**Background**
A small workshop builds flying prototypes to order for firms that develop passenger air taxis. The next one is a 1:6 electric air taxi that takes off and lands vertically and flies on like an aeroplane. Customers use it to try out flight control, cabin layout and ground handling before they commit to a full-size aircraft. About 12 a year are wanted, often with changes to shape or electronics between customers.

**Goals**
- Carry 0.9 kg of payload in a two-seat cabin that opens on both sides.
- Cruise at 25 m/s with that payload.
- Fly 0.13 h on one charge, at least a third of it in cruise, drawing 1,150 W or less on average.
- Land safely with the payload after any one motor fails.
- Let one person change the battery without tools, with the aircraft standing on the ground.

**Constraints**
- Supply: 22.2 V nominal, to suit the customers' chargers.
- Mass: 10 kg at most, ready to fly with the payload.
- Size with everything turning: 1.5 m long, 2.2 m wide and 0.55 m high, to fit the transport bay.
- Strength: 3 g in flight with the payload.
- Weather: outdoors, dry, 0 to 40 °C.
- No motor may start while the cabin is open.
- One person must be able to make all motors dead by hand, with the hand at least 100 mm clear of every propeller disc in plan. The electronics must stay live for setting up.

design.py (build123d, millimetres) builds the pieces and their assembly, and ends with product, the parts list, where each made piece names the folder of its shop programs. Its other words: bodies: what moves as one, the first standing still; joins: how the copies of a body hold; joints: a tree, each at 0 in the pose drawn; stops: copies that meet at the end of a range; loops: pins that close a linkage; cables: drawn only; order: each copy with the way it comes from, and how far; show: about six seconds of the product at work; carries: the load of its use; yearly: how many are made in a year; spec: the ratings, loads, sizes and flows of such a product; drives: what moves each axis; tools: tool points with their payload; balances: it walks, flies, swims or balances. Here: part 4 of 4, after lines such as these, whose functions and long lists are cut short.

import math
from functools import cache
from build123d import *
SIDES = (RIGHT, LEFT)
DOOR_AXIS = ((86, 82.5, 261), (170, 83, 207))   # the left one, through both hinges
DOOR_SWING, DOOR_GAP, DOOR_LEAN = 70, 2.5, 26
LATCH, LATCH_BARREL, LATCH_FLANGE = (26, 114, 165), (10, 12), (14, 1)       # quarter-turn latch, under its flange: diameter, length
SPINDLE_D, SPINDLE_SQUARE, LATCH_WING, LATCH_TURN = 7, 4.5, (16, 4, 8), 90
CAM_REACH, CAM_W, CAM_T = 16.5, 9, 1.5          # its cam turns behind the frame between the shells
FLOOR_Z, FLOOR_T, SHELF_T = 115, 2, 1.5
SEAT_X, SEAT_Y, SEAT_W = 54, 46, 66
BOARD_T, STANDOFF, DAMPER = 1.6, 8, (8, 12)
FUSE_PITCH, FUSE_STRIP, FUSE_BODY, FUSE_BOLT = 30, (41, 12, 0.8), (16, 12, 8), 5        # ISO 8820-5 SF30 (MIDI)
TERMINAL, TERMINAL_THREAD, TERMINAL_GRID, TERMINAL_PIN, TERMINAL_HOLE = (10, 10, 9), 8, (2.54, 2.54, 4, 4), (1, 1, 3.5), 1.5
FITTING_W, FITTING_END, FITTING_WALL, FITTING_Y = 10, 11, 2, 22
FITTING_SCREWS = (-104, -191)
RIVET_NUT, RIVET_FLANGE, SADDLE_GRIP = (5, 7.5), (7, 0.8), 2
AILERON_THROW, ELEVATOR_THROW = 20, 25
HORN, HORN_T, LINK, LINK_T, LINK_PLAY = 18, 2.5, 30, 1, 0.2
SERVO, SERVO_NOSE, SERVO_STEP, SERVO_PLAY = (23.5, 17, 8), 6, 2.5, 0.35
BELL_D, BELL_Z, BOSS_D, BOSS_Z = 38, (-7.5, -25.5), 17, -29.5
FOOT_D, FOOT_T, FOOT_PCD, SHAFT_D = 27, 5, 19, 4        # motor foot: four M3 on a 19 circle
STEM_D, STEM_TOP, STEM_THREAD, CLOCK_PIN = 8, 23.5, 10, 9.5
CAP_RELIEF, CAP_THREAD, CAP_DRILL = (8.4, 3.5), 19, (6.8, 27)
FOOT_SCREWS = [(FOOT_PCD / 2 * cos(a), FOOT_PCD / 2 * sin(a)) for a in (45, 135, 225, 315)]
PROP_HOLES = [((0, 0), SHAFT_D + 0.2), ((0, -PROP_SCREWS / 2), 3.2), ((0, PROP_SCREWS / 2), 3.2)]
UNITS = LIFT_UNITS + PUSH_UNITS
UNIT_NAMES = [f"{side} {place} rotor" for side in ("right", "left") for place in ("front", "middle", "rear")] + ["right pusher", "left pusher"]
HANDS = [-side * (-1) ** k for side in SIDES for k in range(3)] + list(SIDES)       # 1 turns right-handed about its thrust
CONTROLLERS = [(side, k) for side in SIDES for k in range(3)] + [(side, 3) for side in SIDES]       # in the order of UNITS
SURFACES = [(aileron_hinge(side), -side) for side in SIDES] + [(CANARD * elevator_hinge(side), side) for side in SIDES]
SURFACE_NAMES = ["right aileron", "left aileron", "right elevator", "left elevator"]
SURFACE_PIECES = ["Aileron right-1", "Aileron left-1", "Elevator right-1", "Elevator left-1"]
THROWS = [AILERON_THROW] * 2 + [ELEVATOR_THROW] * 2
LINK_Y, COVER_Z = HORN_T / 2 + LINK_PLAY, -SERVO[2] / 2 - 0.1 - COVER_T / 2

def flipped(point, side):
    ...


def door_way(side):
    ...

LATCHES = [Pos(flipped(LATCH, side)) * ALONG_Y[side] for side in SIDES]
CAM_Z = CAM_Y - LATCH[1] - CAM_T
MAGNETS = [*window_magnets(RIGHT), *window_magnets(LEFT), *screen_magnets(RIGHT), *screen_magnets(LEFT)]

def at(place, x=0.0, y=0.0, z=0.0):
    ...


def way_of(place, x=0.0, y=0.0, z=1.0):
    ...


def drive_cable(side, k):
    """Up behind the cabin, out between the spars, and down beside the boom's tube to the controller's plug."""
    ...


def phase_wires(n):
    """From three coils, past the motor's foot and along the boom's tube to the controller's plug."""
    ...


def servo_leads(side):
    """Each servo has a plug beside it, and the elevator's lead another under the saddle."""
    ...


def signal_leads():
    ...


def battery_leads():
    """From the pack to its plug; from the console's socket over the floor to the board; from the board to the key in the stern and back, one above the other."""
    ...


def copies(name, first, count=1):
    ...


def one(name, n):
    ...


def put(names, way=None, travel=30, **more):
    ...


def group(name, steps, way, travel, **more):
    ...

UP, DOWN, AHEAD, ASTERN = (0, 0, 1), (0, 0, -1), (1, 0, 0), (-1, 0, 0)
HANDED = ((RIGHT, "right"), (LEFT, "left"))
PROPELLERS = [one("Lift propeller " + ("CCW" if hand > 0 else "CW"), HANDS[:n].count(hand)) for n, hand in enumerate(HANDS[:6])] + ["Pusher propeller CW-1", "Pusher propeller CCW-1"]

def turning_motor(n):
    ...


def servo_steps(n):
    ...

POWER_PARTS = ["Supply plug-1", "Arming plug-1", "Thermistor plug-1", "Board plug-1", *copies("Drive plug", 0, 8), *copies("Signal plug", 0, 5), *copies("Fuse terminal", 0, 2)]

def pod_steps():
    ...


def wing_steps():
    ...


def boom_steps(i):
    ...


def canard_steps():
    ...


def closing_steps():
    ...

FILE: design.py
def all_joins():
    """Hinge rods and door pins get one drop of glue at an end, and can be drawn out again."""
    glued = [("Pod front-1", "Pod rear-1"), ("Radar altimeter-1", "Cabin floor-1"), ("Radio receiver-1", "Avionics shelf-1"),
             ("Satellite receiver-1", "Wing centre-1"), ("Pitot probe-1", "Outer wing left-1"), ("Armed lamp-1", "Pod rear-1"),
             ("Arming socket-1", "Key holder-1"), ("Battery socket-1", "Console-1"), ("Battery cushion-1", "Battery tray-1"),
             ("Main spar-1", "Wing centre-1"), ("Front spar-1", "Wing centre-1"), ("Canard right-1", "Canard left-1")]
    glued += [(piece, "Pod rear-1") for piece in (*copies("Wing bush", 0, 4), *copies("Aerial", 0, 2), *copies("Window magnet", 14, 8))]
    glued += [(magnet, piece) for first, piece in ((8, "Windscreen-1"), (22, "Pod front-1")) for magnet in copies("Window magnet", first, 6)]
    glued += [*zip(copies("Switch magnet", 0, 3), ("Quarter window right-1", "Quarter window left-1", "Windscreen-1")),
              *zip(copies("Pane switch", 0, 3), ("Pod rear-1", "Pod rear-1", "Pod front-1"))]
    glued += [(fitting, spar) for fitting in copies("Spar fitting", 0, 4) for spar in ("Main spar-1", "Front spar-1")]
    glued += [(one("Speed controller", n), one("Boom tube", SIDES.index(side))) for n, (side, _) in enumerate(CONTROLLERS)]
    glued += [("Balance plug-1", "Console-1"), *[(one("Servo plug", 4 + i), one("Boom tube", i)) for i in (0, 1)]]
    glued += [(one(name, n), one("Servo cover", n)) for n in range(4) for name in ("Servo", "Servo plug")]
    glued += [(one("Canard bush", n), one("Boom tube", n // 2)) for n in range(4)]
    bays = [f"{name}-1" for name in pairs("Outer wing", "Canard")]
    glued += [(one("Hinge bush", 4 * n + k), SURFACE_PIECES[n] if k < 2 else bays[n]) for n in range(4) for k in range(4)]
    pressed = [*[(post, "Avionics shelf-1") for post in copies("Standoff", 0, 8)], ("Arming key-1", "Arming socket-1"), ("Battery plug-1", "Battery socket-1")]
    pressed += [(one("Mount dowel", n), one("Lift mount", n)) for n in range(6)]
    # A boom's shells take an elastic glue, at their front ends only: the front shell at the canard's bosses, the others at their first frame
    for i, (_, word) in enumerate(HANDED):
        inner, outer, tip, canard, frame = (f"{name} {word}-1" for name in ("Inner wing", "Outer wing", "Winglet", "Canard", "Door frame"))
        glued += [(one("Joint dowel", i), "Pod rear-1"), *[(magnet, f"Quarter window {word}-1") for magnet in copies("Window magnet", 4 * i, 4)],
                  (one("Side cushion", i), "Battery tray-1"), (f"Chin window {word}-1", "Pod front-1"),
                  (f"Door window {word}-1", frame), (one("Door magnet", i), frame), (one("Door magnet", 2 + i), "Pod front-1"),
                  *[(pin, "Pod front-1") for pin in copies("Door pin", 2 * i, 2)], (one("Latch body", i), frame), (one("Latch switch", i), "Pod front-1"),
                  *[(dowel, outer) for dowel in copies("Wing dowel", 4 * i, 4)],
                  (inner, "Wing centre-1"), (outer, inner), (tip, outer), *[(panel, "Main spar-1") for panel in (inner, outer, tip)], (one("Spar fitting", i), inner),
                  (inner, "Front spar-1"), (one("Aileron rod", i), outer), (one("Elevator rod", i), canard), (canard, "Canard spar-1"), (one("Boom nose", i), f"Boom front {word}-1"),
                  *[(shell, one("Boom tube", i)) for shell in (f"Boom front {word}-1", one("Boom middle", i), one("Boom tail", i))]]
        pressed += [(insert, one("Skid", i)) for insert in copies("Skid insert", 4 * i, 4)] + [(insert, canard) for insert in copies("Canard insert", 2 * i, 2)]
    soldered = [(plug, "Power board-1") for plug in POWER_PARTS]
    soldered += [(plug, "Flight board-1") for plug in ("Board plug-2", *copies("Signal plug", 5, 8))]
    soldered += [(one(plug, n), one("Speed controller", n)) for n in range(8) for plug in ("Motor plug", "Controller plug")]
    crimped = [(one("Saddle nut", n), one("Boom tube", n // 2)) for n in range(4)]
    attracted = [(one("Window magnet", n), one("Window magnet", len(MAGNETS) + n)) for n in range(len(MAGNETS))]
    tied = [(strap, piece) for strap in copies("Battery strap", 0, 2) for piece in ("Battery tray-1", "Battery-1")]
    tied += [(one("Seat belt", i), one("Seat", i)) for i in (0, 1)]
    return [[*pair, how] for how, joined in (("glue", glued), ("press", pressed), ("solder", soldered), ("crimp", crimped), ("magnet", attracted), ("tie", tied))
            for pair in joined]


def made(material, finish, *names, **more):
    return {name: {"folder": name.lower().replace(" ", "_"), "material": material, "finish": finish, **more} for name in names}


def pairs(*names):
    return [f"{name} {word}" for name in names for _, word in HANDED]


def standard(size, *names, **more):
    return {name: {"bought": size, **more} for name in names}


def unit_of(name, finish, grams, material="ABS", **more):
    return {"bought": name, "finish": finish, "material": material, "grams": grams, **more}


def thread(d, pitch, start, end, male=False):
    return {"male": male, "d": d, "pitch": pitch, "from": list(start), "to": list(end)}


def hinge_joint(name, on, moves, place, axis, **more):
    return {"name": name, "type": "hinge", "on": on, "moves": moves, "at": list(place), "axis": list(axis), **more}


ALUMINIUM, WHITE, TINT = "aluminium 6061-T6", "#f1f0ec paint", "#191b21 plastic"
MOTOR = "brushless outrunner motor 3215, 480 KV, 22.2 V 660 W"
LATCH_NAME = "quarter-turn latch 10 mm with wing knob, end stops and detents"
PACK_AMPS = 168                                 # the flight board holds the eight drives together to this, lift rotors first
SERVO_NAME = "digital wing servo 8 mm, 5 V 0.6 A, 0.25 N m, with arm"
HOVER_TURNS = 360 * 4


def spin(rotors=0, pushers=0):
    return {name: hand * (rotors if n < 6 else pushers) for n, (name, hand) in enumerate(zip(UNIT_NAMES, HANDS))}


def steer(roll, pitch):
    return {f"{name} servo": angle for name, angle in zip(SURFACE_NAMES, (roll, -roll, pitch, pitch))}


product = {
    "name": "EVTOL air taxi, 1:6 flying prototype",
    "yearly": 12,
    "pieces": {
        # Screws into metal are set with medium threadlocker, which no join names
        **made("PA12", WHITE, "Pod rear", "Pod front", "Wing centre", "Boom middle", "Boom saddle", "Boom tail", "Boom nose",
               *pairs("Inner wing", "Outer wing", "Winglet", "Aileron", "Canard", "Elevator", "Boom front")),
        **made("PA12", "#1d1e22 paint", "Skid", "Console", "Key holder", *pairs("Door frame")),
        **made("PA12", "#4a5068 paint", "Seat"),
        **made("PC", TINT, "Windscreen", *pairs("Quarter window", "Door window")),
        **made("resin", TINT, *pairs("Chin window")),
        **made("plywood", "dark grey paint", "Cabin floor"),
        **made("aluminium 5052-H32", "aluminium", "Avionics shelf", "Battery tray", "Propeller plate"),
        **made("aluminium 5052-H32", WHITE, "Servo cover"),
        **made(ALUMINIUM, "aluminium", "Main spar", "Front spar", "Canard spar", "Boom tube", "Canard bush", "Wing bush"),
        **made("foam", "black foam", "Battery cushion", "Side cushion"),
        **made(ALUMINIUM, "aluminium", "Spar fitting", threads=[thread(4, 0.7, (x, 0, 0), (x, FITTING_END, 0)) for x in FITTING_SCREWS]),
        **made(ALUMINIUM, "#a8641f anodised aluminium", "Lift mount", threads=[thread(STEM_D, 1.25, (0, 0, STEM_TOP), (0, 0, STEM_THREAD), True)]),
        **made(ALUMINIUM, "#a8641f anodised aluminium", "Mount cap", threads=[thread(STEM_D, 1.25, (0, 0, CAP_RELIEF[1]), (0, 0, CAP_THREAD))]),
        **made(ALUMINIUM, "#a8641f anodised aluminium", "Pusher mount"),
        **made("stainless steel 304", "stainless steel", "Push link", "Aileron rod", "Elevator rod"),
        **made("steel DC01", "zinc steel", "Latch cam"),
        **made("brass C360", "brass", "Link pin", "Hinge bush"),
        **made("FR4", "green plastic", "Power board", "Flight board"),
        "Motor stator": unit_of(MOTOR, "black paint", 9, ALUMINIUM, threads=[thread(3, 0.5, (x, y, 0), (x, y, -FOOT_T)) for x, y in FOOT_SCREWS]),
        "Motor winding": unit_of(MOTOR, "copper", 63, "copper"),
        "Motor bell": unit_of(MOTOR, "black paint", 44, "steel C45", threads=[thread(3, 0.5, (*p, BOSS_Z), (*p, BELL_Z[1] + 1.5)) for p, _ in PROP_HOLES[1:]]),
        "Motor bearing outer ring": unit_of(MOTOR, "steel", 0.7, "bearing steel 100Cr6"),
        "Motor bearing inner ring": unit_of(MOTOR, "steel", 0.3, "bearing steel 100Cr6"),
        "Speed controller": unit_of("brushless speed controller 6S 22.2 V 35 A with current limit", "#20402a plastic", 7),
        "Lift propeller CCW": unit_of("carbon propeller 13.5 x 4.5 CCW", "black plastic", 19, "PA6-GF30"),
        "Lift propeller CW": unit_of("carbon propeller 13.5 x 4.5 CW", "black plastic", 19, "PA6-GF30"),
        "Pusher propeller CCW": unit_of("carbon propeller 12 x 10, three blades, CCW", "black plastic", 23, "PA6-GF30"),
        "Pusher propeller CW": unit_of("carbon propeller 12 x 10, three blades, CW", "black plastic", 23, "PA6-GF30"),
        "Servo": unit_of(SERVO_NAME, "#b02020 anodised aluminium", 8.5, ALUMINIUM),
        "Servo arm": unit_of(SERVO_NAME, "black plastic", 0.5, "PA6-GF30"),
        "Battery": unit_of("lithium polymer battery pack 6S 22.2 V 8000 mAh 25C with protection board, thermistor and balance lead", "#2c4f9e plastic", 1150),
        "Battery strap": unit_of("hook-and-loop strap 20 x 300", "black fabric", 6, "fabric", flexible=True),
        "Seat belt": unit_of("hook-and-loop strap 20 x 400", "black fabric", 8, "fabric", flexible=True),
        "Battery plug": unit_of("QS8 female plug with recessed contacts, 180 A", "black plastic", 20, "PA6"),
        "Battery socket": unit_of("QS8 male inlet with shrouded pins, 180 A", "black plastic", 18, "PA6"),
        "Supply plug": unit_of("QS8 female plug and male board inlet, 180 A", "black plastic", 38, "PA6"),
        "Arming socket": unit_of("QS10-S female anti-spark socket, 180 A", "black plastic", 23, "PA6"),
        "Arming key": unit_of("QS10 male loop key with finger ring, 180 A", "red plastic", 30, "PA6"),
        "Arming plug": unit_of("QS10 male plug and female board socket, 180 A", "black plastic", 46, "PA6"),
        "Main fuse": unit_of("MIDI bolt-down fuse, ISO 8820-5 SF30, 32 V 175 A", "black plastic", 4, "PA6-GF30"),
        "Fuse terminal": unit_of("board power terminal 10 x 10, M5, 16 pins, 180 A", "brass", 6.5, "brass C360",
                                 threads=[thread(FUSE_BOLT, 0.8, (0, 0, TERMINAL[2]), (0, 0, TERMINAL[2] - TERMINAL_THREAD))]),
        "Thermistor plug": unit_of("JST ZH 2-way plug and header", "white plastic", 0.2, "PA6"),
        "Balance plug": unit_of("JST XH 9-way plug and socket, 3 A", "white plastic", 2, "PA6"),
        "Armed lamp": unit_of("red LED 5 mm, 2 V 20 mA", "red plastic", 0.3, "PC"),
        "Latch body": unit_of(LATCH_NAME, "black plastic", 1, "PA6-GF30"),
        "Latch knob": unit_of(LATCH_NAME, "black anodised aluminium", 2.5, ALUMINIUM, threads=[thread(3, 0.5, (0, 0, CAM_Z + 0.1), (0, 0, CAM_Z + CAM_T + 7))]),
        "Latch switch": unit_of("inductive proximity switch 8 x 8 x 20, 3 mm, 5 V 0.05 W", "black plastic", 3),
        "Pane switch": unit_of("Hall switch TO-92, on at 30 mT, off at 20 mT, 5 V 0.03 W", "black plastic", 0.2),
        "Board damper": unit_of("silicone bobbin mount 8 x 12, M3 stud and thread, 0.5 N/mm", "grey rubber", 1.5, "silicone",
                                threads=[thread(3, 0.5, (0, 0, -5), (0, 0, 0), True), thread(3, 0.5, (0, 0, DAMPER[1]), (0, 0, DAMPER[1] - 6))]),
        "Servo plug": unit_of("three-pole servo plug and socket, 3 A", "black plastic", 0.8, "PA6"),
        "Controller plug": unit_of("XT30 2+2 plug and board socket, 30 A", "yellow plastic", 3, "PA6"),
        "Motor plug": unit_of("MR30 three-pole plug and socket, 30 A", "yellow plastic", 3, "PA6"),
        "Saddle nut": unit_of("blind rivet nut M3, flat head", "aluminium", 0.3, ALUMINIUM, threads=[thread(3, 0.5, (0, 0, 2.5), (0, 0, RIVET_NUT[1]))]),
        "Drive plug": unit_of("XT30 2+2 plug and board socket, 30 A", "yellow plastic", 3, "PA6"),
        "Board plug": unit_of("JST PHD 20-way plug and header", "white plastic", 1.2, "PA6"),
        "Signal plug": unit_of("JST PH 4-way plug and header", "white plastic", 0.4, "PA6"),
        "Pitot probe": unit_of("pitot-static probe with pressure sensor, CAN, 5 V 0.3 W", "grey plastic", 7),
        "Aerial": unit_of("2.4 GHz adhesive dipole aerial with coaxial lead", "black plastic", 1),
        "Radar altimeter": unit_of("60 GHz radar altimeter module 5 V 0.6 W", "grey plastic", 12),
        "Radio receiver": unit_of("2.4 GHz diversity radio receiver with telemetry and two aerial sockets 5 V 1 W", "black plastic", 4),
        "Satellite receiver": unit_of("GNSS receiver with patch aerial and compass, CAN, 5 V 0.5 W", "grey plastic", 12),
        **standard("ISO4762 M3x8", "Motor screw"),
        **standard("ISO4762 M3x10", "Skid screw"),
        **standard("ISO4762 M4x10", "Boom screw"),
        **standard("ISO4762 M4x45", "Canard screw", finish="stainless steel"),
        **standard("ISO4762 M4x55", "Wing screw"),
        **standard("ISO7380 M3x10", "Spigot screw", "Propeller screw", "Saddle screw"),
        **standard("ISO7380 M3x6", "Board screw", "Latch screw"),
        **standard("ISO7380 M5x8", "Fuse screw"),
        **standard("TAPPING 2.9x13", "Cabin screw"),
        **standard("TAPPING 2.9x9.5", "Holder screw", "Floor screw", "Shelf screw", "Tray screw"),
        **standard("TAPPING 2.2x6.5", "Cover screw"),
        **standard("INSERT M3x6", "Skid insert"),
        **standard("INSERT M4x8", "Canard insert"),
        **standard("STANDOFF M3x8", "Standoff"),
        **standard("ISO7089 M4", "Wing washer"),
        **standard("ISO7089 M5", "Fuse washer"),
        **standard("ISO2338 2x12", "Mount dowel"),
        **standard("ISO2338 2x24", "Door pin"),

        **standard("ISO2338 3x8", "Joint dowel"),
        **standard("ISO2338 3x12", "Wing dowel"),
        **standard("DIN6799 1.5", "Link clip"),
        **standard("MAGNET 8x3", "Door magnet"),
        **standard("MAGNET 6x3", "Window magnet", "Switch magnet"),
    },
    "bodies": {
        "airframe": [],
        **{name: [*turning_motor(n), PROPELLERS[n], one("Propeller plate", n), *copies("Propeller screw", 2 * n, 2)] for n, name in enumerate(UNIT_NAMES)},
        **{name: [SURFACE_PIECES[n], *copies("Hinge bush", 4 * n, 2), one("Link pin", 2 * n), one("Link clip", 2 * n)] for n, name in enumerate(SURFACE_NAMES)},
        **{f"{name} arm": [one("Servo arm", n), one("Link pin", 2 * n + 1), one("Link clip", 2 * n + 1)] for n, name in enumerate(SURFACE_NAMES)},
        **{f"{name} link": [one("Push link", n)] for n, name in enumerate(SURFACE_NAMES)},
        **{f"{word} door": [f"Door frame {word}-1", f"Door window {word}-1", one("Door magnet", i), one("Latch body", i)] for i, (_, word) in enumerate(HANDED)},
        **{f"{word} latch": [one("Latch knob", i), one("Latch cam", i), one("Latch screw", i)] for i, (_, word) in enumerate(HANDED)},
    },
    "joins": all_joins(),
    "joints": [
        *[hinge_joint(name, "airframe", name, at(unit, 0, 0, BELL_Z[0]), way_of(unit)) for name, unit in zip(UNIT_NAMES, UNITS)],
        *[joint for name, (hinge, way), throw in zip(SURFACE_NAMES, SURFACES, THROWS) for joint in (
            hinge_joint(f"{name} servo", "airframe", f"{name} arm", at(hinge, LINK, way * SERVO_STEP), way_of(hinge, 0, 1, 0), range=[-throw, throw]),
            hinge_joint(f"{name} link", f"{name} arm", f"{name} link", at(hinge, LINK, -way * LINK_Y, -HORN), way_of(hinge, 0, 1, 0)),
            hinge_joint(name, "airframe", name, at(hinge), way_of(hinge, 0, 1, 0)))],
        # A door falls shut by itself, and its latch then locks it. It opens into the middle rotor's disc: that rotor is turned
        # along the boom by hand with the key out, and no throttle passes until both latch switches see their cams.
        *[joint for i, (side, word) in enumerate(HANDED) for joint in (
            hinge_joint(f"{word} door", "airframe", f"{word} door", flipped(DOOR_AXIS[0], side), door_way(side) * side, range=[0, DOOR_SWING],
                        after={f"{word} latch": LATCH_TURN}, holds_by="hand"),
            hinge_joint(f"{word} latch", f"{word} door", f"{word} latch", at(LATCHES[i], z=-LATCH_BARREL[1] / 2), (0, 1, 0), range=[0, LATCH_TURN],
                        holds_by=[one("Latch body", i), one("Latch knob", i)]))],
    ],
    "loops": [{"between": [f"{name} link", name], "at": list(at(hinge, 0, -way * LINK_Y, -HORN)), "axis": list(way_of(hinge, 0, 1, 0))}
              for name, (hinge, way) in zip(SURFACE_NAMES, SURFACES)],
    "stops": [{"joint": f"{word} door", "at": angle, "between": [f"{name} {word}-1", "Pod front-1"]}
              for _, word in HANDED for angle, name in ((0, "Door frame"), (DOOR_SWING, "Door frame"))],
    # The motors take 22 A for good and 30 A at the controllers' limit. Their speeds are those reached with the propellers on.
    "drives": [*[{"joint": name, "by": [one("Motor stator", n), one("Motor bell", n)], "rated": 0.42, "peak": 0.58, "speed": (9000 if "pusher" in name else 8000) * 6}
                 for n, name in enumerate(UNIT_NAMES)],
               *[{"joint": f"{name} servo", "by": [one("Servo", n), one("Servo arm", n)], "rated": 0.1, "peak": 0.25, "speed": 400} for n, name in enumerate(SURFACE_NAMES)]],
    "tools": [{"on": "Cabin floor-1", "at": [SEAT_X + 30, 0, FLOOR_Z + 40], "payload_kg": 0.9}],
    # It flies. The centre of gravity lies at x = -11 empty and 0 loaded, and the neutral point, with pod and booms, at -20:
    # a margin of 5 to 11% of the mean chord. The canard stalls first, at 21 m/s.
    "balances": True,
    #   22.2 V for the drives, 59 A hovering with the payload, held to 168 A in all: battery (200 A, female half) > QS8 inlet in the console > QS8 J1 > 175 A MIDI fuse >
    #   current sensor > QS10 J17 > arming key in the stern > J17 > power board planes, all in 8 AWG. Pulling the key cuts all drives and nothing else;
    #   the lamp beside it (J2) shows them live.
    #   Each motor, 28 A peak: XT30 2+2 J3 to J10 > four-core drive cable (two 16 AWG, throttle, return) > XT30 2+2 > its 35 A controller > MR30 > three 16 AWG PTFE wires.
    #   22.2 V for the converters, 0.9 A: from the main leads at J1, ahead of key and main fuse > a fuse for each converter, beside J1.
    #   The pack's thermistor, 0.3 mA, insulated from the cells: balance plug in the console > two-core lead > ZH J12. The socket has no contacts for the cells,
    #   so no thin lead is live, and the 8 AWG negative is the only return.
    #   5 V, 5 A for the servos, which take 4 x 0.6 A: a resettable fuse each > J13 to J16 > three-core lead > plug beside the servo.
    #   5 V, 3 A for the avionics, which take 0.8 A: 20-way cable, with the twelve outputs and the pack's voltage, current and temperature > flight board J1.
    #   Each behind a resettable fuse: latch and quarter window switches J2 and J5, 0.02 A; windscreen switch J9, 0.01 A; radio J3 (serial), 0.2 A; radar altimeter J6 (serial), 0.12 A;
    #   satellite receiver with compass J7 (CAN), 0.1 A; pitot probe J8 (CAN), 0.06 A.
    #   3.3 V, 0.2 A: regulator on the flight board > processor, inertial unit, barometer, CAN driver.
    #   Stop from afar: a gate in the eight throttle lines, past the processor, is open only while the radio drives RUN (J4, two cores) high. Driven low, it shuts in 10 ms;
    #   a lead that is off or broken, or a dead radio, shuts it in 0.5 s, so a bouncing contact doesn't. The processor reads the gate and won't arm
    #   until it has seen it shut and open. The throttles are pulled low while it boots.
    "cables": [*[drive_cable(side, k) for side, k in CONTROLLERS], *[wire for n in range(8) for wire in phase_wires(n)],
               *[lead for side in SIDES for lead in servo_leads(side)], *signal_leads(), *battery_leads()],
    "order": [
        *pod_steps(),
        *group("wing", wing_steps(), UP, 45), *[put(copies(name, 0, 4), DOWN, 260) for name in ("Wing washer", "Wing screw")],
        *[step for i, (_, word) in enumerate(HANDED) for step in (
            *group(f"{word} boom", boom_steps(i), DOWN, 30), put(copies("Boom screw", 2 * i, 2), DOWN, 45),
            put(one("Boom saddle", i), DOWN, 35), put(copies("Saddle screw", 2 * i, 2), DOWN, 20))],
        *group("canard", canard_steps(), (1, 0, 1), 70),
        *[put(copies("Canard screw", 2 * i, 2), (0, side, 0), 55) for i, (side, _) in enumerate(HANDED)],
        *servo_steps(2), *servo_steps(3), *closing_steps(),
    ],
    "show": [
        {"move": {"right latch": LATCH_TURN, "left latch": LATCH_TURN}, "seconds": 0.3},
        {"move": {"right door": DOOR_SWING - 2, "left door": DOOR_SWING - 2}, "seconds": 0.8},
        {"move": {"right door": 0, "left door": 0}, "seconds": 0.7},
        {"move": {"right latch": 0, "left latch": 0}, "seconds": 0.3},
        {"move": spin(HOVER_TURNS), "seconds": 1.6, "steady": True},
        {"move": {**spin(2 * HOVER_TURNS, HOVER_TURNS), **steer(0, ELEVATOR_THROW)}, "seconds": 1.4, "steady": True},
        {"move": {**spin(2 * HOVER_TURNS, 2 * HOVER_TURNS), **steer(AILERON_THROW, -ELEVATOR_THROW)}, "seconds": 0.9, "steady": True},
        {"move": {**spin(2 * HOVER_TURNS, 3 * HOVER_TURNS), **steer(-AILERON_THROW, 0)}, "seconds": 0.9, "steady": True},
    ],
    "carries": [{"on": copies("Seat", 0, 2), "newtons": 27}],       # the payload at 3 g
    "spec": {"grams": 6500, "size": [1278, 1966, 402], "volts": 22.2, "watts": 1150, "run_hours": 0.13},
}
